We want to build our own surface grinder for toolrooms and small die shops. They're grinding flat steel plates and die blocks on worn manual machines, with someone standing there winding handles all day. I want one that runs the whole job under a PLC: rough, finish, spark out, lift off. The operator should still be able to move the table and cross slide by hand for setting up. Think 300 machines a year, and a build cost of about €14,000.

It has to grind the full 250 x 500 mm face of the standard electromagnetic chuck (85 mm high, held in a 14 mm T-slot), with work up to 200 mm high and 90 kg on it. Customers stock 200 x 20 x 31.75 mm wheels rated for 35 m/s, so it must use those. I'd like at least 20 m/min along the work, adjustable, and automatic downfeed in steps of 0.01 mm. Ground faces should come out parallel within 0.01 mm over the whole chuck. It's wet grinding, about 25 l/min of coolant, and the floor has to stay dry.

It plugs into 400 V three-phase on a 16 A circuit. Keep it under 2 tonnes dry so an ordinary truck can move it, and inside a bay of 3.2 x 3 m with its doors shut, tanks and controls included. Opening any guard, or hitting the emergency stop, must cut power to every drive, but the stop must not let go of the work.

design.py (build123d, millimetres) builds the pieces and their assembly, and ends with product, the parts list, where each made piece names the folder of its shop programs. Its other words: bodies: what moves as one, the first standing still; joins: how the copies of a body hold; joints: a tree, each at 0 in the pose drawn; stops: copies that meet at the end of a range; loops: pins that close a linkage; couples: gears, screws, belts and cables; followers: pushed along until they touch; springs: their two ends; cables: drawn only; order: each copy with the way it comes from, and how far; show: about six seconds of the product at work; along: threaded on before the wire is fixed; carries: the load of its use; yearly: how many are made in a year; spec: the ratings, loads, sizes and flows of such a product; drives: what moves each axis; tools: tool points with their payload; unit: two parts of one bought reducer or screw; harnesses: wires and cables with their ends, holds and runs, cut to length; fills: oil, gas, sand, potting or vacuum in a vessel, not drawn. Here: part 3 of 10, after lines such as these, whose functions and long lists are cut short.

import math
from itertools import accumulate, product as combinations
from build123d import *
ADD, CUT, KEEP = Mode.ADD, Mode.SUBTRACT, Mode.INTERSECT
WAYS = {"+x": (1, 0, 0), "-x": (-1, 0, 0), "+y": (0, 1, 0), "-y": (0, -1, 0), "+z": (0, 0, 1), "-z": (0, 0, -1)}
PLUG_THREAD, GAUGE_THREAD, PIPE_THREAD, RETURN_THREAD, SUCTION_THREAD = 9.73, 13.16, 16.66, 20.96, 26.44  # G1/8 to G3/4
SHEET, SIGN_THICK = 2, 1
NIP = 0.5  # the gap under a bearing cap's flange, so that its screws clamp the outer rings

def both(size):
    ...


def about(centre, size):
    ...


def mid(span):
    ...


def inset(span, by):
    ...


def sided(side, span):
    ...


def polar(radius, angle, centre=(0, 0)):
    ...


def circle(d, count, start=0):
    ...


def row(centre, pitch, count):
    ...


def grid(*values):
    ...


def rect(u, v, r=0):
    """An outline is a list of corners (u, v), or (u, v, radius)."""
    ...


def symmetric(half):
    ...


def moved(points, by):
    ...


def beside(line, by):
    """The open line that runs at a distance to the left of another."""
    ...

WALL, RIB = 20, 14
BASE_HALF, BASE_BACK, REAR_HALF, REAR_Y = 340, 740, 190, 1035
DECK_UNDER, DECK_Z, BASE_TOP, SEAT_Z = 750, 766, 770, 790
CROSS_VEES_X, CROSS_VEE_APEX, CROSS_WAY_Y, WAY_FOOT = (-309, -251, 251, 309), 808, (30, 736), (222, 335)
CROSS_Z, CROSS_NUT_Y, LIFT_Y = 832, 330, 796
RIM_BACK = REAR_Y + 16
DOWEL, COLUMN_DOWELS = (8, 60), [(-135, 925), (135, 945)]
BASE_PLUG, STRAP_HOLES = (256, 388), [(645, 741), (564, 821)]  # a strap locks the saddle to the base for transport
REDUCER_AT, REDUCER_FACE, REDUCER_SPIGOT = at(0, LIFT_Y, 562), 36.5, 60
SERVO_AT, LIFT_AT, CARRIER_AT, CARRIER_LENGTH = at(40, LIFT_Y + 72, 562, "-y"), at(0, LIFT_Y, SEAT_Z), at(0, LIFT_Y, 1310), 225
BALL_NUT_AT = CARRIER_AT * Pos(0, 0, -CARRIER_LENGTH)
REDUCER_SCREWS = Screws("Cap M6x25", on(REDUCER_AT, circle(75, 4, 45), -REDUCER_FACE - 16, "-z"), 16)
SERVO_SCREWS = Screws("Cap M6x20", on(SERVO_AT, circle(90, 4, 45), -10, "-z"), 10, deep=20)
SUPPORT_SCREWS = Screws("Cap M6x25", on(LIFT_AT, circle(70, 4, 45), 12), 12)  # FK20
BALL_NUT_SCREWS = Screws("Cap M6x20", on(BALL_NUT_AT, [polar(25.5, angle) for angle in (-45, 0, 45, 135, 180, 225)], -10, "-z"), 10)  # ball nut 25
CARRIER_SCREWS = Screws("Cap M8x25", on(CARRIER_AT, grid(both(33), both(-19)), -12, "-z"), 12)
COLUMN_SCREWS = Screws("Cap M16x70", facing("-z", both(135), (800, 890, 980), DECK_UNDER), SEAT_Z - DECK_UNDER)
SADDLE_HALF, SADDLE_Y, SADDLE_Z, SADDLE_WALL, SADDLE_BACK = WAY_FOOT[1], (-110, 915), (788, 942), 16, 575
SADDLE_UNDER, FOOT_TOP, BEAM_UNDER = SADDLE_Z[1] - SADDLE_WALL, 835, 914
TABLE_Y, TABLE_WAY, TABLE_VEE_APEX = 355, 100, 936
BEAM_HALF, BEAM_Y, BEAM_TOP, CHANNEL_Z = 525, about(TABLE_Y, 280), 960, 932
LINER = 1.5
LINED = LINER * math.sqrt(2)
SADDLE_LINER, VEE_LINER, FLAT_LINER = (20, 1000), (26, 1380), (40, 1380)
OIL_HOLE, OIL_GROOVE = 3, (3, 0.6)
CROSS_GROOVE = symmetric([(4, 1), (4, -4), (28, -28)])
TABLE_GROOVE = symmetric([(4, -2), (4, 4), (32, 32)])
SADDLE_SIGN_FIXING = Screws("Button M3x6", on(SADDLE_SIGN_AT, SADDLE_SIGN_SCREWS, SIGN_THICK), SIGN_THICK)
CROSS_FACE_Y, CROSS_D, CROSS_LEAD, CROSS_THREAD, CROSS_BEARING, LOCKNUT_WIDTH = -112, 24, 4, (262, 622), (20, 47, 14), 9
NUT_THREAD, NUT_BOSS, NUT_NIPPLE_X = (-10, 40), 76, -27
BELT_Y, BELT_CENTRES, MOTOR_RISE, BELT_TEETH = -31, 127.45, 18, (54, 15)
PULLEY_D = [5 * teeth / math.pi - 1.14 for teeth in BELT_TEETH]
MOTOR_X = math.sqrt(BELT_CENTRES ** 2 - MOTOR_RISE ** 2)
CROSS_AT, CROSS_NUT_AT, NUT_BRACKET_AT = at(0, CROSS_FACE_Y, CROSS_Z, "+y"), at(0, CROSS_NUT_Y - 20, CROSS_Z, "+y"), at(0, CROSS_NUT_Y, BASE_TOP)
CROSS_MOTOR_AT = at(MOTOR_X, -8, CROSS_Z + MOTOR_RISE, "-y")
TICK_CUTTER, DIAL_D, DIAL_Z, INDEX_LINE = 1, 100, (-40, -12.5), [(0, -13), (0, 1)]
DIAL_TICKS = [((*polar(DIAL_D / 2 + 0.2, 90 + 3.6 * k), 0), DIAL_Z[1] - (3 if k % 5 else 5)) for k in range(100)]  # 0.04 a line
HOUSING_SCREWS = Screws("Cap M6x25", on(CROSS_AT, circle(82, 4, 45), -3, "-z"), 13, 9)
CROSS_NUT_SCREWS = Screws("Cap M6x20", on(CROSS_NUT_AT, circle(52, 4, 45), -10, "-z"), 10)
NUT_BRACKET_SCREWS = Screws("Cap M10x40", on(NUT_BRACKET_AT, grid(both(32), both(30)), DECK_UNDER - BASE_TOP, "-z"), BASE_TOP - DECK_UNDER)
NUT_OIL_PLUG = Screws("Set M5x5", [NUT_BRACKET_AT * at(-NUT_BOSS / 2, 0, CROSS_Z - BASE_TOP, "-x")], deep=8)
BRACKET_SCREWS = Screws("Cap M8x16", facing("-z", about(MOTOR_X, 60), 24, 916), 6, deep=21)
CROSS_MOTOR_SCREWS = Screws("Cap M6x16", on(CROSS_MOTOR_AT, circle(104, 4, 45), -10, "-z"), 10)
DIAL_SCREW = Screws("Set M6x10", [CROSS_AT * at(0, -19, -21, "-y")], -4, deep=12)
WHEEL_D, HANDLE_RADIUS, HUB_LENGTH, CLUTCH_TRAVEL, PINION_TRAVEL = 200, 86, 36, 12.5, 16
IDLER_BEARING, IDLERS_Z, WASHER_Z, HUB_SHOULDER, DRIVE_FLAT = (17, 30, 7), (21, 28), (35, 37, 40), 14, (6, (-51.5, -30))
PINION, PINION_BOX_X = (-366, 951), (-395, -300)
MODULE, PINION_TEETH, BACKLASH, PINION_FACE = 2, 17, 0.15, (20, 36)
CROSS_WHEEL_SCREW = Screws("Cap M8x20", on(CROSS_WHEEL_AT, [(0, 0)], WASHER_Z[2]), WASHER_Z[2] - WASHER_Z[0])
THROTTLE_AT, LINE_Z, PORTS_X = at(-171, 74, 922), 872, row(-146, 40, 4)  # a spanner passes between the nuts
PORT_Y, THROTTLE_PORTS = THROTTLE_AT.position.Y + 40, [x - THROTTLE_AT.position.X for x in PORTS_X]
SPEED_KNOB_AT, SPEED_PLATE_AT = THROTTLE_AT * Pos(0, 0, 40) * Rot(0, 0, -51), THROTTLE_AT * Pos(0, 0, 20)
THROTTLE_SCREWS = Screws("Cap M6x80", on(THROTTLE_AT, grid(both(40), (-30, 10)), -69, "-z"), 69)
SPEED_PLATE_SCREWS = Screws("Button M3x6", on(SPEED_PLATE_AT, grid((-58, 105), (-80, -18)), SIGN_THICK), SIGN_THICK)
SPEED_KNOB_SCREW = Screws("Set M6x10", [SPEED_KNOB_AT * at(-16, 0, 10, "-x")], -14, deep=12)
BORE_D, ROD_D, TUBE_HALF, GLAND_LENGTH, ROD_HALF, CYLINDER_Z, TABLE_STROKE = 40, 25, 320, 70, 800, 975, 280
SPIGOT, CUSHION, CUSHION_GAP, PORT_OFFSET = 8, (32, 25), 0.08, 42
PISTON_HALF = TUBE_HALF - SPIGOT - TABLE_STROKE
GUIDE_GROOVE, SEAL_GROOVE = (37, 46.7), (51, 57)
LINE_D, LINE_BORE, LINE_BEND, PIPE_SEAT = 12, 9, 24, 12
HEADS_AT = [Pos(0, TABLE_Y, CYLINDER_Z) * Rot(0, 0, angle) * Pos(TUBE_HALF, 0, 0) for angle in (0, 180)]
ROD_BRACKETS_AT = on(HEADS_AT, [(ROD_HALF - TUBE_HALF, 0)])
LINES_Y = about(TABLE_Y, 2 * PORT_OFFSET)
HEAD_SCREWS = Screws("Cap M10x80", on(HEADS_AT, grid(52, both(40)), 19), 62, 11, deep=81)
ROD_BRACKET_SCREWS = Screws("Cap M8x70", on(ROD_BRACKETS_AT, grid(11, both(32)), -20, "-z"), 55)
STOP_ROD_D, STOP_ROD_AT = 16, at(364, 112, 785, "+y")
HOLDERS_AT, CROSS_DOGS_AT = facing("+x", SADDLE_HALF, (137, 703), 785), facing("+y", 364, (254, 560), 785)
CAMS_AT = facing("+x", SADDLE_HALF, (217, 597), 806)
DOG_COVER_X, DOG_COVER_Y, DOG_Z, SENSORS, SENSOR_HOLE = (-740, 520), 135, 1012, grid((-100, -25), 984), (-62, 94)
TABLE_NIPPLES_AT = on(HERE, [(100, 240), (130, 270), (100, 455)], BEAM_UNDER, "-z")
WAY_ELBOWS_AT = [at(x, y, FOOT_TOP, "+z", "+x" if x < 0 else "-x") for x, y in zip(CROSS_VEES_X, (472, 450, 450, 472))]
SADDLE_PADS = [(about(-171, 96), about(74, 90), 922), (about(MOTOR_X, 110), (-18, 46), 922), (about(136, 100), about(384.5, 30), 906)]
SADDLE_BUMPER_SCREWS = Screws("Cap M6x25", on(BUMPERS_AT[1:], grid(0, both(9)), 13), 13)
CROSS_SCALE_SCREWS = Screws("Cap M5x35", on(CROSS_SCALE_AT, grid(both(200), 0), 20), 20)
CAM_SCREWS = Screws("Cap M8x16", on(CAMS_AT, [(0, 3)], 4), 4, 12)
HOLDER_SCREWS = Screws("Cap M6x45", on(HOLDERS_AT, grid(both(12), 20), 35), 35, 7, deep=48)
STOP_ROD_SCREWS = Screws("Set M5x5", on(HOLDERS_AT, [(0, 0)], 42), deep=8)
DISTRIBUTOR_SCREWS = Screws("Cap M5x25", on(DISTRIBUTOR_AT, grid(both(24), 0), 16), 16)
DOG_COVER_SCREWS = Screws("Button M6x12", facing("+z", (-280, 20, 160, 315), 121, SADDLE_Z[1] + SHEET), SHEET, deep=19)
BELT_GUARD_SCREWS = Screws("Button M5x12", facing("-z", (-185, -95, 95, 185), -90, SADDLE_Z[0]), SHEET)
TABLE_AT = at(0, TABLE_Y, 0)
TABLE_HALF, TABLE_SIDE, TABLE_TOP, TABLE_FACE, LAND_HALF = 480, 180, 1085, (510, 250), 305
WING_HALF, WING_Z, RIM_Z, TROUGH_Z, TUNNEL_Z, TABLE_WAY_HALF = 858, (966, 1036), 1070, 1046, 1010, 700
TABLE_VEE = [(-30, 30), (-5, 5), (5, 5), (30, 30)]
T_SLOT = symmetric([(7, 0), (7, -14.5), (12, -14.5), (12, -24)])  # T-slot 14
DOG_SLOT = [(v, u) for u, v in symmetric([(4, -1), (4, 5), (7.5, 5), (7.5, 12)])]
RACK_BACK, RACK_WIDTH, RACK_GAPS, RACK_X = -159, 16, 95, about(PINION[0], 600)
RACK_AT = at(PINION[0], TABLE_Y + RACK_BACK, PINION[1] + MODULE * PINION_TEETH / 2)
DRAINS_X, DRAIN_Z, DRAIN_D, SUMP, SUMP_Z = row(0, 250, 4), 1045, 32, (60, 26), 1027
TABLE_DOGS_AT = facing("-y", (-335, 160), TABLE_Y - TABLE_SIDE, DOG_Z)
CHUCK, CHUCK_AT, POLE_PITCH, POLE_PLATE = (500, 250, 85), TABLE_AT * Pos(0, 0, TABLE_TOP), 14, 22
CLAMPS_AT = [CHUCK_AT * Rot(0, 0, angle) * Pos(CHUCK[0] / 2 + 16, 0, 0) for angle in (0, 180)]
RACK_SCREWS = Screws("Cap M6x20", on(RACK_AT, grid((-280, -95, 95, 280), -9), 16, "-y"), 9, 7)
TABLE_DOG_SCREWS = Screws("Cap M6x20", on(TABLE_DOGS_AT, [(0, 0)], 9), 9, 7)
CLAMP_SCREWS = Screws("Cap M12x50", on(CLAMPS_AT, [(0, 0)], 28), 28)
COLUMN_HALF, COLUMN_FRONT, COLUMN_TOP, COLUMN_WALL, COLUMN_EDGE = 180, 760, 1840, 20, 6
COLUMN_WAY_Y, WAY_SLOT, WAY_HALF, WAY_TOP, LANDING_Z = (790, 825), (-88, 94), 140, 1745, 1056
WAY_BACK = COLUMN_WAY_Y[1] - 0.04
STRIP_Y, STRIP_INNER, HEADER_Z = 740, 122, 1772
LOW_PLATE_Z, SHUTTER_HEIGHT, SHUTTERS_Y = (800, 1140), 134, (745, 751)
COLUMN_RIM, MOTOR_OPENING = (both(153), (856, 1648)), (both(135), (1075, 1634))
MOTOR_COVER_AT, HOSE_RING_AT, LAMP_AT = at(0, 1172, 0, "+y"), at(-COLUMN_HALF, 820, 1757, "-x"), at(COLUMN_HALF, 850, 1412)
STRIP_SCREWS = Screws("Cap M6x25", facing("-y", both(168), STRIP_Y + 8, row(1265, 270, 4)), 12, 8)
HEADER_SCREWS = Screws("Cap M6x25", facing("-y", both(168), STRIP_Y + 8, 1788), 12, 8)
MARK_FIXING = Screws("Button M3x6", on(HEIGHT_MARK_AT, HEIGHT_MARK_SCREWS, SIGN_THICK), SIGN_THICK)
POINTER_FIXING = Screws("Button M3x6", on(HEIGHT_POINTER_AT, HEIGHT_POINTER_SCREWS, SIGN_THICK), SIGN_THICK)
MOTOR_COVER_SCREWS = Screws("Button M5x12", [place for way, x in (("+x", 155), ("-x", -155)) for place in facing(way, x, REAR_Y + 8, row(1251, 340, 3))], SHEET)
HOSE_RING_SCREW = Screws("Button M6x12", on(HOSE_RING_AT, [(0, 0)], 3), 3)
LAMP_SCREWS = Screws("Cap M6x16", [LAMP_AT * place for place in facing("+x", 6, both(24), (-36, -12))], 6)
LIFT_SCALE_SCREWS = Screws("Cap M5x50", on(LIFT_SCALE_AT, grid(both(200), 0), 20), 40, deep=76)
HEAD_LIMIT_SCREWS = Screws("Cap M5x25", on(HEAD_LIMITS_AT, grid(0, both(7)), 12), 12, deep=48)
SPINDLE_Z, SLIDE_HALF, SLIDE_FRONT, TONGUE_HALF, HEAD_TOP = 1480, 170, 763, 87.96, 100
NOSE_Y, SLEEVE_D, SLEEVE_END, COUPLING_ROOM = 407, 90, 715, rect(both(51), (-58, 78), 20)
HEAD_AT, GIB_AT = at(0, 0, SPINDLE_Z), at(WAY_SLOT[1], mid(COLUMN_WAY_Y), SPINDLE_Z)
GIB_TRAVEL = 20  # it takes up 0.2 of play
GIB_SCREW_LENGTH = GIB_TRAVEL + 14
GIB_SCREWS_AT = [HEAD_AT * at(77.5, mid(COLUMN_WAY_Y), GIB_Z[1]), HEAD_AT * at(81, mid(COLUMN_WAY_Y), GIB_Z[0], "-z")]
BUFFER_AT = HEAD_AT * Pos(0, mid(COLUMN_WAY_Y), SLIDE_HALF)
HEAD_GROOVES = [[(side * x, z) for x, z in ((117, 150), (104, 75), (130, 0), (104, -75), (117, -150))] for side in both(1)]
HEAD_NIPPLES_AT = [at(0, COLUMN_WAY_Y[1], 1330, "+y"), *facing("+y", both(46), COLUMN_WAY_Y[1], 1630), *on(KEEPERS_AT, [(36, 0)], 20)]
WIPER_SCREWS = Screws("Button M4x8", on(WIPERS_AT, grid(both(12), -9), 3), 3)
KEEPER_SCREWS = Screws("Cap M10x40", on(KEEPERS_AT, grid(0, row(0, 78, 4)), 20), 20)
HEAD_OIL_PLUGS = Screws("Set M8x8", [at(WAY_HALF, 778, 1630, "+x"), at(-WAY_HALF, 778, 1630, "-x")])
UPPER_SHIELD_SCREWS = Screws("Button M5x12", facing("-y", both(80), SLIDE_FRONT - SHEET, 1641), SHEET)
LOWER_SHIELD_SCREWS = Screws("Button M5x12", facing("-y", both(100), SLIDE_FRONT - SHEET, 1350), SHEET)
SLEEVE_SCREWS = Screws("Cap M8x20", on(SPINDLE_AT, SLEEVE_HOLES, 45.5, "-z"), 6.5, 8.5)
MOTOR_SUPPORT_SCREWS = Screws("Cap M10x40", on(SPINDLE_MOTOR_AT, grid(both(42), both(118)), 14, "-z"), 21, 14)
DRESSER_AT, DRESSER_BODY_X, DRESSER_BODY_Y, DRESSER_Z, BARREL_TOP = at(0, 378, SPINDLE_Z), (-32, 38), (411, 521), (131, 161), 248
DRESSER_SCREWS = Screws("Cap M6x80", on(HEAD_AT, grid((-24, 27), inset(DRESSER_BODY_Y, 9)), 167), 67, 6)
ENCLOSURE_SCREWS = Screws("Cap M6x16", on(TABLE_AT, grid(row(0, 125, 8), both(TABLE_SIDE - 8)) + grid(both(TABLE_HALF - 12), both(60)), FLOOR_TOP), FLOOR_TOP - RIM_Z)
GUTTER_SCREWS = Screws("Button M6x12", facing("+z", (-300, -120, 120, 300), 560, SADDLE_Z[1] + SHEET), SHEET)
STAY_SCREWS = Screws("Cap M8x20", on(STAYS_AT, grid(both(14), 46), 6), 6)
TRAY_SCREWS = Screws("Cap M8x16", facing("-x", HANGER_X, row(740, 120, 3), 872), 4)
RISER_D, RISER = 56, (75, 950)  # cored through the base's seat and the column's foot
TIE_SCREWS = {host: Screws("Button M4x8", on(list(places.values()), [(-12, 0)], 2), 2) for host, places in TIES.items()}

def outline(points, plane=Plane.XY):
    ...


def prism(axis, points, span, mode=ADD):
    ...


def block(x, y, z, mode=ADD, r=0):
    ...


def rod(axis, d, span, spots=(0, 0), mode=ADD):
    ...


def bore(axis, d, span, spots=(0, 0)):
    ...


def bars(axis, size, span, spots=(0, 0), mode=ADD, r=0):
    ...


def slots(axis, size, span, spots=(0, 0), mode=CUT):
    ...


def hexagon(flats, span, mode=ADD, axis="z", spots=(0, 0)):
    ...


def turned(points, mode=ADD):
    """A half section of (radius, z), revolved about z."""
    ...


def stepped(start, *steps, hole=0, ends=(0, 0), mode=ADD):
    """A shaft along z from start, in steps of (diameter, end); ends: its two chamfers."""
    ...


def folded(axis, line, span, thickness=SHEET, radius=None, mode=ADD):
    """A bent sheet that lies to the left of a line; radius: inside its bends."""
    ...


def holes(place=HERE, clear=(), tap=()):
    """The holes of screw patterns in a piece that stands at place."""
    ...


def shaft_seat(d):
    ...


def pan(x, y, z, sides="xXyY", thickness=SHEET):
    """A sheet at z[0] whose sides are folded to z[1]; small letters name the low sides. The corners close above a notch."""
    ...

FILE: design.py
def make_reducer_case():
    with BuildPart() as piece:
        block((-50, 71), both(50), both(REDUCER_FACE), r=12)
        rod("z", REDUCER_SPIGOT, both(39))
        rod("y", 60, (50, 62), (40, 0))
        bars("y", (80, 80), (62, 72), (40, 0), r=5)
        bore("z", 44.1, both(39))
        bore("z", 52.4, both(12.05))
        bore("y", 28.1, (-40, 72), (40, 0))
        bore("y", 70.05, (68.5, 72), (40, 0))
        holes(REDUCER_AT, tap=[REDUCER_SCREWS, SERVO_SCREWS])
    return piece.part


def make_reducer_output():
    with BuildPart() as piece:
        stepped(-39, (44, -12), (51.8, 12), (44, 39), hole=18)
        block(both(3), (0, 11.8), both(39), CUT)
    return piece.part


def make_reducer_worm():
    with BuildPart() as piece:
        stepped(4, (28, 110))
        bore("z", 19, (4, 38))
        block(both(3), (0, 12.3), (4, 38), CUT)
    return piece.part


def make_servo_motor_case():
    with BuildPart() as piece:
        bars("z", (80, 80), (-150, 0), r=5)
        bars("z", (18, 18), (-150, -10), grid(both(33), both(33)), CUT)
        rod("z", 70, (0, 3))
        rod("z", 72, (-185, -150))
        bars("y", (24, 24), (30, 52), grid(0, (-110, -168)))
        shaft_seat(19)
        holes(SERVO_AT, [SERVO_SCREWS])
    return piece.part

def make_screw_support_housing():
    with BuildPart() as piece:
        bars("z", (68, 68), (0, 12), r=8)
        rod("z", 57, (-40, 0))
        bore("z", 34.1, (-40, 12))
        holes(LIFT_AT, [SUPPORT_SCREWS])
    return piece.part


def make_screw_support_core():
    with BuildPart() as piece:
        stepped(-52, (34, 13), hole=19.98)
    return piece.part


def make_ball_screw():
    with BuildPart() as piece:
        stepped(-265, (18, -180), (19.5, -53), (20, 13), (25, 400), ends=(1, 1))
        slots("y", (6, 50), (5.5, 10), (0, -230))
    return piece.part


def make_ball_nut():
    with BuildPart() as piece:
        stepped(-10, (62, 0), (39.96, 41), hole=25.1)
        bars("z", (70, 48), (-10, 41), mode=KEEP)
        holes(BALL_NUT_AT, [BALL_NUT_SCREWS])
    return piece.part


def make_nut_carrier():
    with BuildPart() as piece:
        turned([(0, -CARRIER_LENGTH), (31, -CARRIER_LENGTH), (31, -165), (25, -150), (25, 0), (0, 0)])
        bars("z", (104, 56), (-12, 0))
        bars("z", (10, 56), (-14, -12), grid(both(47), 0))
        bore("z", 30, (-CARRIER_LENGTH, 0))
        bore("z", 40, (-CARRIER_LENGTH, 45 - CARRIER_LENGTH))
        holes(CARRIER_AT, [CARRIER_SCREWS], [BALL_NUT_SCREWS])
    return piece.part


def saddle_body():
    with BuildPart() as piece:
        low, top = SADDLE_Z
        inside, front = SADDLE_HALF - SADDLE_WALL, CROSS_FACE_Y + 10
        prism("z", symmetric([(160, front), (172, SADDLE_Y[0]), (SADDLE_HALF, SADDLE_Y[0], 5), (SADDLE_HALF, SADDLE_Y[1], 5), (WAY_FOOT[0], SADDLE_Y[1], 5), (WAY_FOOT[0], SADDLE_BACK, 12)]), SADDLE_Z)
        # The beam carries the table's ways out over both sides, on curved webs
        prism("y", symmetric([(SADDLE_HALF, 840), (430, 868, 200), (BEAM_HALF, 872), (BEAM_HALF, BEAM_TOP)]), BEAM_Y)
        for side in both(1):
            prism("x", rect(inset(BEAM_Y, SADDLE_WALL), (800, BEAM_UNDER), 8), sided(side, (SADDLE_HALF, BEAM_HALF)), CUT)
        bars("y", (50, 30), inset(BEAM_Y, -2), grid(both(455), 900))
        # Hollow from below
        hollow = symmetric([(WAY_FOOT[0], low - 1), (WAY_FOOT[0], FOOT_TOP), (inside, FOOT_TOP, 3), (inside, SADDLE_UNDER, 6)])
        prism("y", hollow, (front + 22, SADDLE_BACK - SADDLE_WALL - 12), CUT)
        block(both(SADDLE_HALF), BEAM_Y, (BEAM_UNDER, top))
        block(both(200), (SADDLE_Y[0], SADDLE_BACK), (low, low + SHEET), CUT)
        prism("y", rect(both(52), (low - 20, 884), 16), (SADDLE_BACK - 30, SADDLE_BACK), CUT)
        for side in both(1):
            bars("x", (135, SADDLE_UNDER - FOOT_TOP), sided(side, (WAY_FOOT[0], inside)), grid((672, 827), mid((FOOT_TOP, SADDLE_UNDER))), CUT, 10)
        prism("x", rect(about(TABLE_Y, 124), (CHANNEL_Z - 4, BEAM_TOP + 10), 3), both(BEAM_HALF), CUT)
        for side in both(1):
            block(sided(side, (TUBE_HALF, TUBE_HALF + GLAND_LENGTH)), about(TABLE_Y, 116), (BEAM_UNDER, CHANNEL_Z))
        for x, y, z in SADDLE_PADS:
            block(x, y, (z, SADDLE_UNDER))
        slots("z", (18, 34), (920, top), (THROTTLE_AT.position.X, THROTTLE_AT.position.Y - 8))
        rod("y", 118, (front, front + 40), (0, CROSS_Z))
        prism("y", [(PINION_BOX_X[0], 926, 5), (-SADDLE_HALF + 5, 900), (-SADDLE_HALF + 5, 984, 5), (PINION_BOX_X[0], 984, 5)], (-100, 160))
        block(PINION_BOX_X, (DOG_COVER_Y - 5, 160), (971, 990), CUT)
    return piece.part


def make_saddle():
    with BuildPart() as piece:
        add(saddle_body())
        for x in CROSS_VEES_X:
            prism("y", moved(CROSS_GROOVE, (x, CROSS_VEE_APEX + LINED)), SADDLE_Y, CUT)
        prism("x", moved(TABLE_GROOVE, (TABLE_Y - TABLE_WAY, TABLE_VEE_APEX - LINED)), both(BEAM_HALF), CUT)
        bore("y", 66, (CROSS_FACE_Y, CROSS_FACE_Y + 50), (0, CROSS_Z))
        bore("y", 26, (-100, 160), PINION)
        bore("z", 20, (BEAM_UNDER, SADDLE_Z[1]), [SENSOR_HOLE, *zip(PORTS_X[2:], LINES_Y)])
        bore("x", 18.5, (-SADDLE_HALF, SADDLE_WALL - SADDLE_HALF), grid(LINES_Y, LINE_Z))
        bore("x", 24, (SADDLE_HALF - SADDLE_WALL, SADDLE_HALF), (525, 890))
        bore("y", 9, (BEAM_Y[0] - 2, BEAM_Y[0] + SADDLE_WALL), grid((-470, -440, 440, 470), 900))
        bore("x", 10, (SADDLE_HALF - 12, SADDLE_HALF), STRAP_HOLES[1])
        bore("x", 8, (-SADDLE_HALF, 12 - SADDLE_HALF), [(49, 819), (202, 828)])
        bore("x", 6.5, (PINION_BOX_X[0], PINION[0]), grid((-55, 102), PINION[1] + 5))  # oil holes of the pinion's shaft
        with Locations(*TABLE_NIPPLES_AT):
            Hole(3, 10)
            Hole(OIL_HOLE / 2, 47)
        with Locations(*WAY_ELBOWS_AT):
            Hole(3, FOOT_TOP - CROSS_VEE_APEX)
        holes(tap=[SADDLE_SIGN_FIXING, HOUSING_SCREWS, BRACKET_SCREWS, THROTTLE_SCREWS, SPEED_PLATE_SCREWS, HEAD_SCREWS, SADDLE_BUMPER_SCREWS, CROSS_SCALE_SCREWS, CAM_SCREWS,
                   HOLDER_SCREWS, DISTRIBUTOR_SCREWS, DOG_COVER_SCREWS, BELT_GUARD_SCREWS, GUTTER_SCREWS, STAY_SCREWS, TRAY_SCREWS, TIE_SCREWS["Saddle"]])
    return piece.part


def liner_groove(width, length):
    """The oil groove zigzags along a liner."""
    return [((-1) ** k * (width / 2 - 5), y, 0) for k, y in enumerate(row(0, 100, int(length // 100)))]


def make_liner(width, length):
    with BuildPart() as piece:
        bars("z", (width, length), (0, LINER))
        line = [spot[:2] for spot in liner_groove(width, length)]
        prism("z", beside(line, OIL_GROOVE[0] / 2) + beside(line, -OIL_GROOVE[0] / 2)[::-1], (0, OIL_GROOVE[1]), CUT)
        bore("z", OIL_GROOVE[0] - 0.02, (0, OIL_GROOVE[1]), [line[0], line[-1]])
    return piece.part


def make_cross_screw():
    with BuildPart() as piece:
        stepped(-76, (IDLER_BEARING[0] - 0.04, DIAL_Z[0] + CLUTCH_TRAVEL), (17.95, -10), (20, -1), (18.4, 1), (20.01, 28), (28, 38), (25, 110), (19, CROSS_THREAD[0]), (CROSS_D, CROSS_THREAD[1]), (18, CROSS_THREAD[1] + 12), ends=(0.5, 1))
        bore("y", 5, both(10), (0, -33))
        holes(CROSS_AT, tap=[CROSS_WHEEL_SCREW])
    return piece.part


def make_cross_nut():
    with BuildPart() as piece:
        stepped(NUT_THREAD[0], (64, 0), (39.95, NUT_THREAD[1]), hole=CROSS_D, ends=(0.5, 1))
        bore("x", OIL_HOLE, (0, 20), (0, 20))
        holes(CROSS_NUT_AT, [CROSS_NUT_SCREWS])
    return piece.part


def make_nut_bracket():
    with BuildPart() as piece:
        height = CROSS_Z - BASE_TOP
        bars("z", (92, 84), (0, 24))
        prism("y", [(-NUT_BOSS / 2, 0), (NUT_BOSS / 2, 0), (NUT_BOSS / 2, height + 36, 20), (-NUT_BOSS / 2, height + 36, 20)], both(20))
        bore("y", 40, both(20), (0, height))
        bore("z", 6, (0, 10), (NUT_NIPPLE_X, 0))
        bore("z", 4.8, (0, height + 2), (NUT_NIPPLE_X, 0))
        bore("x", OIL_HOLE, (-NUT_BOSS / 2, 0), (0, height))
        with Locations((NUT_NIPPLE_X, 0, height + 2)):
            Cone(2.4, 0, 1.4, align=(Align.CENTER, Align.CENTER, Align.MIN), mode=CUT)
        holes(NUT_BRACKET_AT, tap=[CROSS_NUT_SCREWS, NUT_BRACKET_SCREWS, NUT_OIL_PLUG])
    return piece.part


def make_cross_housing():
    with BuildPart() as piece:
        stepped(NIP, (104, 10), (65.8, 50), hole=41, ends=(0.5, 1))
        bore("z", CROSS_BEARING[1], (0, 2 * CROSS_BEARING[2]))
        holes(CROSS_AT, [HOUSING_SCREWS])
    return piece.part


def make_index_ring():
    with BuildPart() as piece:
        stepped(-12, (104, 0), hole=41, ends=(0.5, 0))
        block(both(0.5), (51.6, 53), (-12, 0), CUT)
        holes(CROSS_AT, [HOUSING_SCREWS])
    return piece.part


def make_cross_dial():
    with BuildPart() as piece:
        stepped(DIAL_Z[0], (DIAL_D, DIAL_Z[1]), hole=18, ends=(1, 0))
        bore("z", 56, (DIAL_Z[0], DIAL_Z[0] + CLUTCH_TRAVEL))
        bore("y", 5.5, (-DIAL_D / 2, 0), (0, -33))
        for end in {end for _, end in DIAL_TICKS}:
            bore("z", TICK_CUTTER, (end, DIAL_Z[1]), [spot[:2] for spot, other in DIAL_TICKS if other == end])
        bore("y", 6.6, (-DIAL_D / 2, -23), (0, -21))
        holes(CROSS_AT, tap=[DIAL_SCREW])
    return piece.part


def handwheel_body(hole):
    with BuildPart() as piece:
        rim = WHEEL_D / 2
        turned([(hole / 2, 0), (25, 0), (28, 16), (72, 30), (74, 24), (rim, 24, 8), (rim, 53, 8), (74, 53, 3), (70, 44), (36, 32), (34, HUB_LENGTH), (hole / 2, HUB_LENGTH)])
        stepped(HUB_LENGTH - 0.6, (52, HUB_LENGTH), hole=50, mode=CUT)
        bore("z", 4, (HUB_LENGTH - 3, HUB_LENGTH), circle(42, 2, 60))
    return piece.part


def make_cross_handwheel():
    with BuildPart() as piece:
        add(handwheel_body(26))
        bore("z", IDLER_BEARING[1] - 0.02, (IDLERS_Z[0], HUB_LENGTH))
        block(both(2.7), both(30), (0, CLUTCH_TRAVEL - 5.5), CUT)
        bore("z", 10, (36, 53), (0, -HANDLE_RADIUS))
    return piece.part


def make_idler_bearing():
    with BuildPart() as piece:
        hole, outside, width = IDLER_BEARING
        stepped(0, (outside, width), hole=hole, ends=(0.3, 0.3))
        for z in (0, width - 0.4):
            stepped(z, (outside - 3.5, z + 0.4), hole=hole + 4, mode=CUT)
    return piece.part


def make_handwheel_washer():
    """Its collar bears on the inner ring only."""
    with BuildPart() as piece:
        stepped(WASHER_Z[0], (IDLER_BEARING[0] + 3.5, WASHER_Z[1]), (34, WASHER_Z[2]), hole=8.5)
    return piece.part


def make_table_handwheel():
    with BuildPart() as piece:
        add(handwheel_body(16))
        block(both(8), (DRIVE_FLAT[0] + 0.03, 9), (HUB_SHOULDER, HUB_LENGTH))
        rod("z", 24, (34, 52), circle(148, 10, 90))
        bore("z", 27, (0, HUB_SHOULDER))
        bore("z", 10, (36, 53), (0, -HANDLE_RADIUS))
    return piece.part


def make_wheel_handle():
    with BuildPart() as piece:
        turned([(0, -14), (5, -14), (5, 0), (9, 0), (10, 14), (13, 70), (12, 90, 5), (0, 90)])
    return piece.part


def make_pulley(d, hole, hub, place, screw):
    with BuildPart() as piece:
        stepped(-10, (d + 7, -8.5), (d, 8.5), (d + 7, 10), (hub, 23), hole=hole)
        holes(place, tap=[screw])
    return piece.part


def make_cross_belt():
    with BuildPart() as piece:
        for over, mode in ((1.7, ADD), (0, CUT)):
            centres, radii = [(0, 0), (MOTOR_X, MOTOR_RISE)], [d / 2 + over for d in PULLEY_D]
            slant, wrap = math.degrees(math.atan2(MOTOR_RISE, MOTOR_X)), math.degrees(math.acos((radii[0] - radii[1]) / BELT_CENTRES))
            with BuildSketch() as loop:
                with BuildLine():
                    for centre, r, back in zip(centres, radii, (180, 0)):
                        ThreePointArc(*[polar(r, slant + angle, centre) for angle in (wrap, back, -wrap)])
                    for angle in both(wrap):
                        Line(*[polar(r, slant + angle, centre) for centre, r in zip(centres, radii)])
                make_face()
            extrude(amount=7.5, both=True, mode=mode)
    return piece.part


def make_cross_motor_case():
    with BuildPart() as piece:
        bars("z", (90, 90), (-10, 0), r=6)
        stepped(-135, (88, -10), (60, 2), ends=(5, 0))
        block(both(28), (-20, 20), (-160, -135), r=4)
        shaft_seat(10)
        holes(CROSS_MOTOR_AT, [CROSS_MOTOR_SCREWS])
    return piece.part


def make_motor_bracket():
    """Its slots let the motor slide 4 each way to tension the belt."""
    with BuildPart() as piece:
        folded("x", [(72, -50), (72, 6), (-47, 6)], both(48), 6)
        bore("z", 60.5, (0, 6))
        slots("y", (17, 9), (66, 72), grid(both(30), -32))
        holes(CROSS_MOTOR_AT, tap=[CROSS_MOTOR_SCREWS])
    return piece.part


def make_belt_guard():
    with BuildPart() as piece:
        folded("x", [(-100, 788), (-72, 788), (-56, 776), (0, 776), (0, 918)], both(218))
        prism("x", [(-100, 775), (-63, 775), (-48, 795), (-100, 795)], both(45), CUT)
        bars("z", (20, 23), (780, 795), grid(both(208), -88.5), CUT)
        slots("y", (29, 200), (-SHEET, 0), (0, CROSS_Z + 85.5))
        block(about(MOTOR_X, 106), (-SHEET, 0), (802, 918), CUT)
        holes(clear=[BELT_GUARD_SCREWS])
    return piece.part


def make_pinion_shaft():
    with BuildPart() as piece:
        stepped(-64, (10, -54.5), (7.8, -51.5), (15.98, -30), (19.95, 262), (15.98, 298), ends=(1, 1))
        block(both(8), (DRIVE_FLAT[0], 8), DRIVE_FLAT[1], CUT)
        bore("y", 5, both(15), (0, 288))
    return piece.part


def make_pinion():
    with BuildPart() as piece:
        pitch = MODULE * PINION_TEETH / 2
        base, root = pitch * math.cos(math.radians(20)), pitch - 1.25 * MODULE
        radii = [base + (pitch + MODULE - base) * k / 4 for k in range(5)]
        rolled = [math.tan(angle) - angle for angle in [math.acos(base / r) for r in (pitch, *radii)]]
        halves = [math.degrees((math.pi * MODULE / 2 - BACKLASH) / (2 * pitch) + rolled[0] - roll) for roll in rolled[1:]]
        flank = [(root, halves[0]), *zip(radii, halves)]
        tooth = [(r, -angle) for r, angle in flank] + flank[::-1]
        prism("z", [polar(r, angle + 90 + 360 * k / PINION_TEETH) for k in range(PINION_TEETH) for r, angle in tooth], PINION_FACE)
        rod("z", 28, (0.2, PINION_FACE[0]))
        bore("z", 16, (0, PINION_FACE[1]))
        bore("y", 5, both(15), (0, 10))
    return piece.part


def make_dome_nut():
    with BuildPart() as piece:
        hexagon(16, (0, 8))
        turned([(0, 8), (7.6, 8), (7.6, 20, 7.5), (0, 20)])
        bore("z", 10, (0, 12))
    return piece.part


def make_throttle_body():
    with BuildPart() as piece:
        block((THROTTLE_PORTS[0] - 14, THROTTLE_PORTS[-1] + 14), both(40), (-69, 0), r=4)
        bore("z", 12.1, (-30, 0))
        bore("y", PIPE_THREAD, (26, 40), grid(THROTTLE_PORTS, -50))
        holes(THROTTLE_AT, [THROTTLE_SCREWS])
    return piece.part


def make_speed_knob():
    with BuildPart() as piece:
        turned([(0, 0), (29, 0), (29, 4), (26, 8), (26, 28), (24, 30), (0, 30)])
        bore("z", 12, (0, 18))
        bore("x", 8, (9, 30), (0, 19))
        holes(SPEED_KNOB_AT, tap=[SPEED_KNOB_SCREW])
    return piece.part


def make_speed_lever():
    with BuildPart() as piece:
        turned([(0, 14), (3.4, 14), (4, 14.6), (4, 85), (6, 87), (8, 138), (6, 140), (0, 140)])
    return piece.part


def make_speed_plate():
    with BuildPart() as piece:
        block((-64, 111), (-86, -12), (0, SIGN_THICK), r=3)
        holes(SPEED_PLATE_AT, [SPEED_PLATE_SCREWS])
    return piece.part


def make_dog_cover():
    with BuildPart() as piece:
        y, z = DOG_COVER_Y + SHEET, SADDLE_Z[1]
        folded("x", [(y - 25, z), (y, z), (y, 1042), (170, 1042)], DOG_COVER_X)
        for span in ((DOG_COVER_X[0], -300), (-135, 8), (SADDLE_HALF - 5, DOG_COVER_X[1])):
            block(span, (y - 25, y), (z, z + 5), CUT)
        prism("y", rect((PINION_BOX_X[0] - 3, -SADDLE_HALF + 8), (z, 974)), (y - 3, y), CUT)
        for span in ((-700, -108), (-100, 478)):
            slots("y", (span[1] - span[0], 16), (y - 3, y), (mid(span), DOG_Z))
        bore("y", 12.5, (y - 3, y), SENSORS)
        holes(clear=[DOG_COVER_SCREWS])
    return piece.part


def make_sensor_box():
    with BuildPart() as piece:
        pan((-128, 3), (70, DOG_COVER_Y), (1001, SADDLE_Z[1] + 2), "xXy")
    return piece.part


def make_proximity_switch():
    with BuildPart() as piece:
        stepped(0, (12, 45), ends=(1, 0))
    return piece.part


def make_rod_holder():
    with BuildPart() as piece:
        block(both(22), (-14, 30), (0, 42))
        bore("x", STOP_ROD_D, both(22), (0, 29))
        holes(HOLDERS_AT[0], [HOLDER_SCREWS], [STOP_ROD_SCREWS])
    return piece.part


def make_stop_rod():
    with BuildPart() as piece:
        stepped(0, (STOP_ROD_D - 0.04, 616), ends=(1, 1))
    return piece.part


def make_cross_dog():
    with BuildPart() as piece:
        turned([(8, -14), (10, -14), (15, -5), (15, 5), (10, 14), (8, 14)])
        bore("x", 6, (-16, 0))
    return piece.part


def make_overtravel_cam():
    with BuildPart() as piece:
        prism("z", symmetric([(4, -36), (17, -31), (17, 15)]), (0, 12))
        prism("z", symmetric([(4, -36), (17, -31), (17, -29.5)]), (12, 32))
        holes(CAMS_AT[0], [CAM_SCREWS])
    return piece.part


def make_glass_scale():
    with BuildPart() as piece:
        bars("z", (380, 22), (0, 22))
        bars("z", (420, 20), (0, 20))
        bore("z", 5.5, (0, 20), grid(both(200), 0))
    return piece.part


def make_cylinder_tube():
    with BuildPart() as piece:
        turned([(r, side * z) for side in both(1) for r, z in [(25, TUBE_HALF), (BORE_D / 2 + 0.7, TUBE_HALF), (BORE_D / 2, TUBE_HALF - 2)][::-side]])
    return piece.part


def make_cylinder_head():
    with BuildPart() as piece:
        prism("x", rect(both(58), (CHANNEL_Z - CYLINDER_Z, 30)), (0, GLAND_LENGTH))
        rod("x", BORE_D - 2.8, (-SPIGOT, 0))
        for span in ((-SPIGOT, -5), (-2.6, 0)):
            rod("x", BORE_D - 0.04, span)
        bore("x", CUSHION[0], (-SPIGOT, 33))
        bore("x", ROD_D + 0.5, (33, GLAND_LENGTH))
        bore("x", ROD_D + 8, (GLAND_LENGTH - 5, GLAND_LENGTH))
        bore("x", ROD_D + 3, GUIDE_GROOVE)
        bore("x", ROD_D + 7, SEAL_GROOVE)
        bore("x", PIPE_THREAD, (0, 17), (PORT_OFFSET, 0))
        bore("x", 8, (0, 32), (PORT_OFFSET, 0))
        bore("y", 7.5, (0, 58), (27, 0))
        bore("y", PLUG_THREAD, (48, 58), (27, 0))
        holes(HEADS_AT[0], [HEAD_SCREWS])
    return piece.part


def make_piston_rod():
    with BuildPart() as piece:
        stepped(-ROD_HALF - 42, (16, -ROD_HALF), (ROD_D, ROD_HALF), (16, ROD_HALF + 42), ends=(1, 1))
        bore("x", 6, both(ROD_D))
    return piece.part


def make_piston():
    with BuildPart() as piece:
        nose, end = CUSHION[0] - 2 * CUSHION_GAP, PISTON_HALF + CUSHION[1]
        stepped(-end, (nose, -PISTON_HALF), (BORE_D - 0.1, PISTON_HALF), (nose, end), hole=ROD_D + 0.04, ends=(1.5, 1.5))
        for z in both(20):
            stepped(z - 2.1, (BORE_D + 1, z + 2.1), hole=BORE_D - 7.5, mode=CUT)
        for z in both(9):
            bore("z", ROD_D + 2.8, about(z, 2.4))
        bore("x", 6, both(BORE_D))
    return piece.part


def make_rod_bracket():
    with BuildPart() as piece:
        block((0, 22), both(42), (-20, 35))
        bore("x", 17, (0, 22))
        holes(ROD_BRACKETS_AT[0], [ROD_BRACKET_SCREWS])
    return piece.part


def make_stud_fitting(thread=PIPE_THREAD, d=LINE_D):
    with BuildPart() as piece:
        stepped(-12, (thread, 12))
        hexagon(d + 10, (0, 8))
        hexagon(d + 10, (11, 26))
        bore("z", d - 3, (-12, PIPE_SEAT))
        bore("z", d, (PIPE_SEAT, 26))
    return piece.part


def make_elbow_union():
    with BuildPart() as piece:
        bars("z", (18, 18), both(9))
        for axis, side in (("z", 1), ("y", -1)):
            rod(axis, 17, (0, side * 24))
            hexagon(22, sided(side, (23, 38)), axis=axis)
        for axis, side in (("z", 1), ("y", -1)):
            bore(axis, LINE_BORE + side / 5, sided(side, (-5, 38)))
            bore(axis, LINE_D, sided(side, (2 * PIPE_SEAT, 38)))
    return piece.part


def make_bulkhead_union():
    with BuildPart() as piece:
        stepped(-12, (18, 38))
        hexagon(24, (-8, 0))
        hexagon(22, (-26, -11))
        bore("z", LINE_BORE, (-PIPE_SEAT, 38))
        bore("z", LINE_D, (-26, -PIPE_SEAT))
    return piece.part


def make_hose_end():
    with BuildPart() as piece:
        hexagon(22, (0, 16))
        stepped(16, (14, 22), (23, 55))
        bore("z", 18, (0, 10))
        bore("z", 7, (10, 55))
    return piece.part


def make_distributor(outlets):
    """A bar with a row of metering units, and an inlet in its face and another at its end."""
    with BuildPart() as piece:
        length = max(13 * outlets, 60)
        block(both(length / 2), (-9, 20), (0, 16))
        hexagon(10, (16, 34), spots=grid(row(0, 13, outlets), 14))
        hexagon(12, (16, 30))
        hexagon(12, (-length / 2 - 14, -length / 2), axis="x", spots=(0, 8))
        bore("z", 5.5, (0, 16), grid(both(24), 0))
    return piece.part


def make_oil_nipple():
    with BuildPart() as piece:
        rod("z", 6, (-6, 0))
        hexagon(9, (0, 14))
        bore("z", 2.5, (-6, 14))
    return piece.part


def make_oil_elbow():
    with BuildPart() as piece:
        rod("z", 6, (-6, 0))
        bars("z", (10, 10), (0, 16))
        hexagon(9, (5, 16), axis="x", spots=(0, 10))
        bore("z", 2.5, (-6, 12))
        bore("x", 2.4, (0, 16), (0, 10))
    return piece.part


def make_rod_guide():
    with BuildPart() as piece:
        stepped(-4.75, (ROD_D + 3, 4.75), hole=ROD_D + 0.04)
        block((0, ROD_D), both(1), both(5), CUT)
    return piece.part


def make_rod_seal():
    with BuildPart() as piece:
        turned(moved([(0, 0), *symmetric([(1, -2.8), (2, -2.8), (1.75, 0), (1.75, 3)])], (ROD_D / 2 + 1.75, 0)))
    return piece.part


def make_piston_seal():
    with BuildPart() as piece:
        stepped(-2, (BORE_D, 2), hole=BORE_D - 3)
        Torus(BORE_D / 2 - 2.8, 1.5)
    return piece.part


def table_body():
    with BuildPart() as piece:
        low, top = WING_Z
        prism("x", [(RACK_BACK, low + 8), (-RACK_BACK, low + 8), (-RACK_BACK, top - 4, 4), (0, top + 8), (RACK_BACK, top - 4, 4)], both(WING_HALF))
        bars("z", (2 * TABLE_HALF, 2 * TABLE_SIDE), (996, RIM_Z), r=6)
        bars("z", (2 * TABLE_HALF - 50, 2 * TABLE_SIDE - 32), (TROUGH_Z, RIM_Z), mode=CUT, r=20)
        bars("z", SUMP, (SUMP_Z, TROUGH_Z), grid(DRAINS_X, TABLE_SIDE - 16 - SUMP[1] / 2), CUT, 8)
        bars("z", TABLE_FACE, (TROUGH_Z, TABLE_TOP), r=4)
        bars("z", (2 * LAND_HALF, 70), (TROUGH_Z, TABLE_TOP), r=4)
        # Under it: two way beams, the cylinder's tunnel and the seats of the rod's brackets
        bars("z", (2 * WING_HALF - 28, 280), (low, top - 16), mode=CUT, r=10)
        bars("z", (2 * TABLE_WAY_HALF, 60), (low, top - 10), grid(0, both(TABLE_WAY)))
        bars("z", (30, 290), (TUNNEL_Z, top - 10), grid(both(ROD_HALF + 11), 0))
        prism("x", moved(TABLE_VEE, (-TABLE_WAY, TABLE_VEE_APEX)), both(TABLE_WAY_HALF))
        block(both(TABLE_WAY_HALF), about(TABLE_WAY, FLAT_LINER[0]), (BEAM_TOP + LINER, low))
    return piece.part


def make_table():
    with BuildPart() as piece:
        add(table_body())
        prism("x", moved(T_SLOT, (0, TABLE_TOP)), both(LAND_HALF), CUT)
        prism("x", moved(DOG_SLOT, (-TABLE_SIDE, DOG_Z)), both(TABLE_HALF), CUT)
        bore("y", DRAIN_D, (TABLE_SIDE - 17, TABLE_SIDE), grid(DRAINS_X, DRAIN_Z))
        holes(TABLE_AT, tap=[RACK_SCREWS, ROD_BRACKET_SCREWS, ENCLOSURE_SCREWS])
    return piece.part


def make_rack():
    with BuildPart() as piece:
        block(both((RACK_X[1] - RACK_X[0]) / 2), (-RACK_WIDTH, 0), (-MODULE, 26))
        gap = symmetric([(math.pi * MODULE / 4 - z * math.tan(math.radians(20)), z) for z in (-MODULE, 1.25 * MODULE)])
        extrude([outline(moved(gap, (x, 0)), Plane.XZ).face() for x in row(0, math.pi * MODULE, RACK_GAPS)], RACK_WIDTH, dir=WAYS["-y"], mode=CUT)
        holes(RACK_AT, [RACK_SCREWS])
    return piece.part


def make_table_dog():
    with BuildPart() as piece:
        prism("x", [(12, 0), (12, 16), (-20, 16), (-20, 28), (-36, 28), (-36, 4), (-16, 4), (-16, 0)], both(20))
        holes(TABLE_DOGS_AT[0], [TABLE_DOG_SCREWS])
    return piece.part


def make_t_nut(d, neck, head, levels):
    with BuildPart() as piece:
        bars("z", (head, head), levels[:2])
        bars("z", (head, neck), levels[1:])
        bore("z", d, levels[::2])
    return piece.part


def make_chuck():
    with BuildPart() as piece:
        bars("z", CHUCK[:2], (0, CHUCK[2]))
        add(make_pole_separators(), mode=CUT)
        bars("z", (25, 13.96), (-5, 0), grid(both(200), 0))
        bars("z", (16.1, 60), (14, 32), grid(both(CHUCK[0] / 2), 0), CUT)
        bore("x", 16, (CHUCK[0] / 2 - 14, CHUCK[0] / 2), (92, 45))
    return piece.part


def make_pole_separators():
    """One brass strip winds between the interleaved north and south combs of the pole plate."""
    with BuildPart() as piece:
        span, lines = (CHUCK[2] - POLE_PLATE, CHUCK[2]), row(0, POLE_PITCH, 31)
        bars("z", (3, CHUCK[1]), span, grid(lines, 0))
        bars("z", (POLE_PITCH, 3), span, [(x + POLE_PITCH / 2, (-1) ** k * (CHUCK[1] / 2 - 12)) for k, x in enumerate(lines[:-1])])
    return piece.part


def make_chuck_clamp():
    with BuildPart() as piece:
        prism("y", [(-24, 14), (18, 14, 4), (18, 0), (32, 0), (32, 28), (-16, 28), (-24, 23)], both(16))
        holes(CLAMPS_AT[0], [CLAMP_SCREWS])
    return piece.part


def make_chuck_socket():
    with BuildPart() as piece:
        stepped(-9, (16, 0), (14, 18))
        hexagon(19, (0, 5))
    return piece.part


def make_table_spout():
    with BuildPart() as piece:
        stepped(0, (DRAIN_D + 0.06, 42), hole=DRAIN_D - 4, ends=(0.5, 0))
    return piece.part

def column_body():
    with BuildPart() as piece:
        inside, way = COLUMN_HALF - COLUMN_WALL, COLUMN_WAY_Y[0]
        prism("x", [(COLUMN_FRONT, SEAT_Z), (REAR_Y, SEAT_Z), (REAR_Y, 1660, 100), (985, COLUMN_TOP, 25), (COLUMN_FRONT, COLUMN_TOP)], both(COLUMN_HALF))
        prism("y", [(-COLUMN_HALF, SEAT_Z), (COLUMN_HALF, SEAT_Z), (COLUMN_HALF, COLUMN_TOP, 12), (-COLUMN_HALF, COLUMN_TOP, 12)], (COLUMN_FRONT, REAR_Y), KEEP)
        prism("y", rect(*COLUMN_RIM, 6), (REAR_Y, RIM_BACK))
        # Inside: the room behind the ways, the recess of the head's slide, and the slots of tongue and screw
        prism("x", [(WAY_BACK, SEAT_Z + 40), (REAR_Y - 16, SEAT_Z + 40, 10), (REAR_Y - 16, 1658), (974, COLUMN_TOP - WALL, 10), (WAY_BACK, COLUMN_TOP - WALL)], both(inside), CUT)
        block(both(inside - 6), (COLUMN_FRONT, way), (SEAT_Z + 45, COLUMN_TOP - WALL), CUT)
        block(both(120), (COLUMN_FRONT, way - 15), (SEAT_Z + 20, SEAT_Z + 50), CUT)
        bore("z", RISER_D, (SEAT_Z, SEAT_Z + 40), RISER)
        block(WAY_SLOT, (way, WAY_BACK), (LANDING_Z, WAY_TOP), CUT)
        block((WAY_SLOT[1] - 30, WAY_SLOT[1] + 4), (way, WAY_BACK), (LANDING_Z - GIB_TRAVEL - 4, LANDING_Z), CUT)  # room for the gib as it is taken up
        block(both(42), (COLUMN_FRONT - 10, LIFT_Y + 42), (SEAT_Z, LANDING_Z), CUT, 5)
        prism("y", rect(*MOTOR_OPENING, 20), (REAR_Y - WALL, RIM_BACK), CUT)
        prism("y", rect(both(120), (880, 1000), 20), (REAR_Y - WALL, RIM_BACK), CUT)
    return piece.part


def make_column():
    with BuildPart() as piece:
        add(column_body())
        bore("z", DOWEL[0], (SEAT_Z, SEAT_Z + 40), COLUMN_DOWELS)
        holes(tap=[COLUMN_SCREWS, STRIP_SCREWS, HEADER_SCREWS, MOTOR_COVER_SCREWS, HOSE_RING_SCREW, LAMP_SCREWS, LIFT_SCALE_SCREWS, HEAD_LIMIT_SCREWS, TIE_SCREWS["Column"]])
    return piece.part


def strip_grooves():
    """Where the cover plates run: (y, span in z, width)."""
    return [(SHUTTERS_Y[0], LOW_PLATE_Z, 2.5), (SHUTTERS_Y[0], (HEADER_Z - SHUTTER_HEIGHT, HEADER_Z), 2.5), (SHUTTERS_Y[1], (1515, HEADER_Z), 2.5)]


def make_column_strip(side):
    with BuildPart() as piece:
        prism("z", [(side * STRIP_INNER, STRIP_Y), (side * COLUMN_HALF, STRIP_Y, COLUMN_EDGE), (side * COLUMN_HALF, COLUMN_FRONT), (side * STRIP_INNER, COLUMN_FRONT)], (SEAT_Z, HEADER_Z))
        for y, span, width in strip_grooves():
            slots("x", (width, span[1] - span[0] + 1), sided(side, (STRIP_INNER, STRIP_INNER + 6)), (y, mid(span)))
        holes(clear=[STRIP_SCREWS], tap=[MARK_FIXING])
    return piece.part


def make_column_header():
    with BuildPart() as piece:
        prism("y", symmetric([(COLUMN_HALF, HEADER_Z), (COLUMN_HALF, COLUMN_TOP, 12)]), (STRIP_Y, COLUMN_FRONT))
        fillet([edge for edge in piece.faces().sort_by(Axis.Y)[0].edges() if edge.center().Z > HEADER_Z + 1], COLUMN_EDGE)
        holes(clear=[HEADER_SCREWS])
    return piece.part


def make_cover_plate(height):
    with BuildPart() as piece:
        block(both(STRIP_INNER + 5.7), both(SHEET / 2), (0, height))
    return piece.part


def make_head_shield(span, screws):
    with BuildPart() as piece:
        block(both(118), (SLIDE_FRONT - SHEET, SLIDE_FRONT), span)
        holes(HEAD_AT, [screws])
    return piece.part


def make_motor_cover():
    with BuildPart() as piece:
        pan(inset(COLUMN_RIM[0], -SHEET), inset(COLUMN_RIM[1], -SHEET - 1), (0, REAR_Y + 1 - MOTOR_COVER_AT.position.Y), "xXY")
        slots("z", (90, 6), (-SHEET, 0), grid(both(60), row(1390, 30, 15)))
        holes(MOTOR_COVER_AT, [MOTOR_COVER_SCREWS])
    return piece.part


def make_hose_ring():
    with BuildPart() as piece:
        rod("x", 80, both(10), (0, 40))
        block(both(10), both(12), (0, 3))
        bore("x", 74, both(10), (0, 40))
        bore("z", 12, (3, 8))
        bore("z", 6.6, (0, 3))
        bore("z", 12, (70, 80))
    return piece.part


def make_lamp_foot():
    with BuildPart() as piece:
        block((0, 6), both(34), (-46, -2))
        prism("y", [(6, -40), (74, -24), (74, 14, 12), (42, 14), (6, -8)], both(8))
        bore("y", 8.1, both(8), (58, 0))
        holes(LAMP_AT, [LAMP_SCREWS])
    return piece.part


def make_lamp_arm():
    with BuildPart() as piece:
        bars("z", (30, 30), (-12, 305), r=3)
        block(both(15), both(8.1), (-12, 28), CUT)
        rod("y", 8, both(16))
        rod("y", 26, (-28, -15))
    return piece.part


def make_lamp_link():
    with BuildPart() as piece:
        bars("z", (26, 26), (305, 352), r=4)
        rod("x", 14, both(26), (0, 318))
        rod("x", 18, (0, 112), (0, 342))
        rod("y", 30, both(8), (112, 330))
        bore("y", 8.1, both(9), (112, 330))
    return piece.part


def make_lamp_head():
    with BuildPart() as piece:
        rod("x", 116, (-78, 42), (0, -84))
        rod("x", 8, (-70, 34), [polar(57, angle, (0, -84)) for angle in range(15, 360, 30)])
        rod("x", 100, (42, 50), (0, -84))
        bore("x", 104, (-78, -74), (0, -84))
        bars("z", (26, 5), (-30, 10), grid(0, both(12)))
        rod("y", 8, both(14))
        rod("x", 7, (50, 74), (0, -84))
        prism("y", rect((-70, 34), (-168, -130), 8), both(7))
        prism("y", rect((-62, 26), (-160, -143), 4), both(7), CUT)
    return piece.part


def tongue_edge(z):
    """The tongue's right side tapers 1 in 100, for the gib."""
    return WAY_SLOT[1] - 8 - z / 100


def head_body():
    with BuildPart() as piece:
        way, back = COLUMN_WAY_Y
        prism("y", symmetric([(66, -68, 40), (66, HEAD_TOP - 4, 12)]), (NOSE_Y, STRIP_Y))
        block(DRESSER_BODY_X, DRESSER_BODY_Y, (0, HEAD_TOP))
        prism("z", symmetric([(60, 670), (92, STRIP_Y), (120, STRIP_Y), (120, SLIDE_FRONT)]), (-80, HEAD_TOP))
        block(both(WAY_HALF), (SLIDE_FRONT, way), both(SLIDE_HALF))
        prism("y", [(-TONGUE_HALF, SLIDE_HALF), (-TONGUE_HALF, -SLIDE_HALF), *[(tongue_edge(z), z) for z in both(SLIDE_HALF)]], (way, back))
        prism("y", COUPLING_ROOM, (SLEEVE_END, back), CUT)
    return piece.part


def make_head():
    with BuildPart() as piece:
        add(head_body())
        way, back = COLUMN_WAY_Y
        bore("y", SLEEVE_D + 0.02, (NOSE_Y, SLEEVE_END))
        bore("z", 30, (-SLIDE_HALF, -45), (0, LIFT_Y))
        for groove in HEAD_GROOVES:
            prism("y", beside(groove, OIL_GROOVE[0] / 2) + beside(groove, -OIL_GROOVE[0] / 2)[::-1], (way - OIL_GROOVE[1], way), CUT)
            bore("y", OIL_GROOVE[0] - 0.02, (way - OIL_GROOVE[1], way), groove[-1])
            bore("y", OIL_HOLE + 0.5, (778, way), groove[0])
        for side in both(1):
            bore("x", 6.5, sided(side, (42, WAY_HALF)), (778, 150))
        with Locations(*[HEAD_AT.inverse() * place for place in HEAD_NIPPLES_AT[:3]]):
            Hole(3, 10)
        bore("y", OIL_HOLE + 0.5, (778, back), grid(both(46), 150))
        bore("y", OIL_HOLE + 0.5, (LIFT_Y, back), (0, -150))
        with Locations(*[HEAD_AT.inverse() * place for place in (GIB_SCREWS_AT[0] * Pos(0, 0, -GIB_TRAVEL), GIB_SCREWS_AT[1])]):
            Hole(4, GIB_SCREW_LENGTH + 6)
        with Locations(HEAD_AT.inverse() * BUFFER_AT):
            Hole(4, 26)
        holes(HEAD_AT, tap=[CARRIER_SCREWS, WIPER_SCREWS, KEEPER_SCREWS, HEAD_OIL_PLUGS, UPPER_SHIELD_SCREWS, LOWER_SHIELD_SCREWS, SLEEVE_SCREWS, MOTOR_SUPPORT_SCREWS, DRESSER_SCREWS, POINTER_FIXING])
    return piece.part
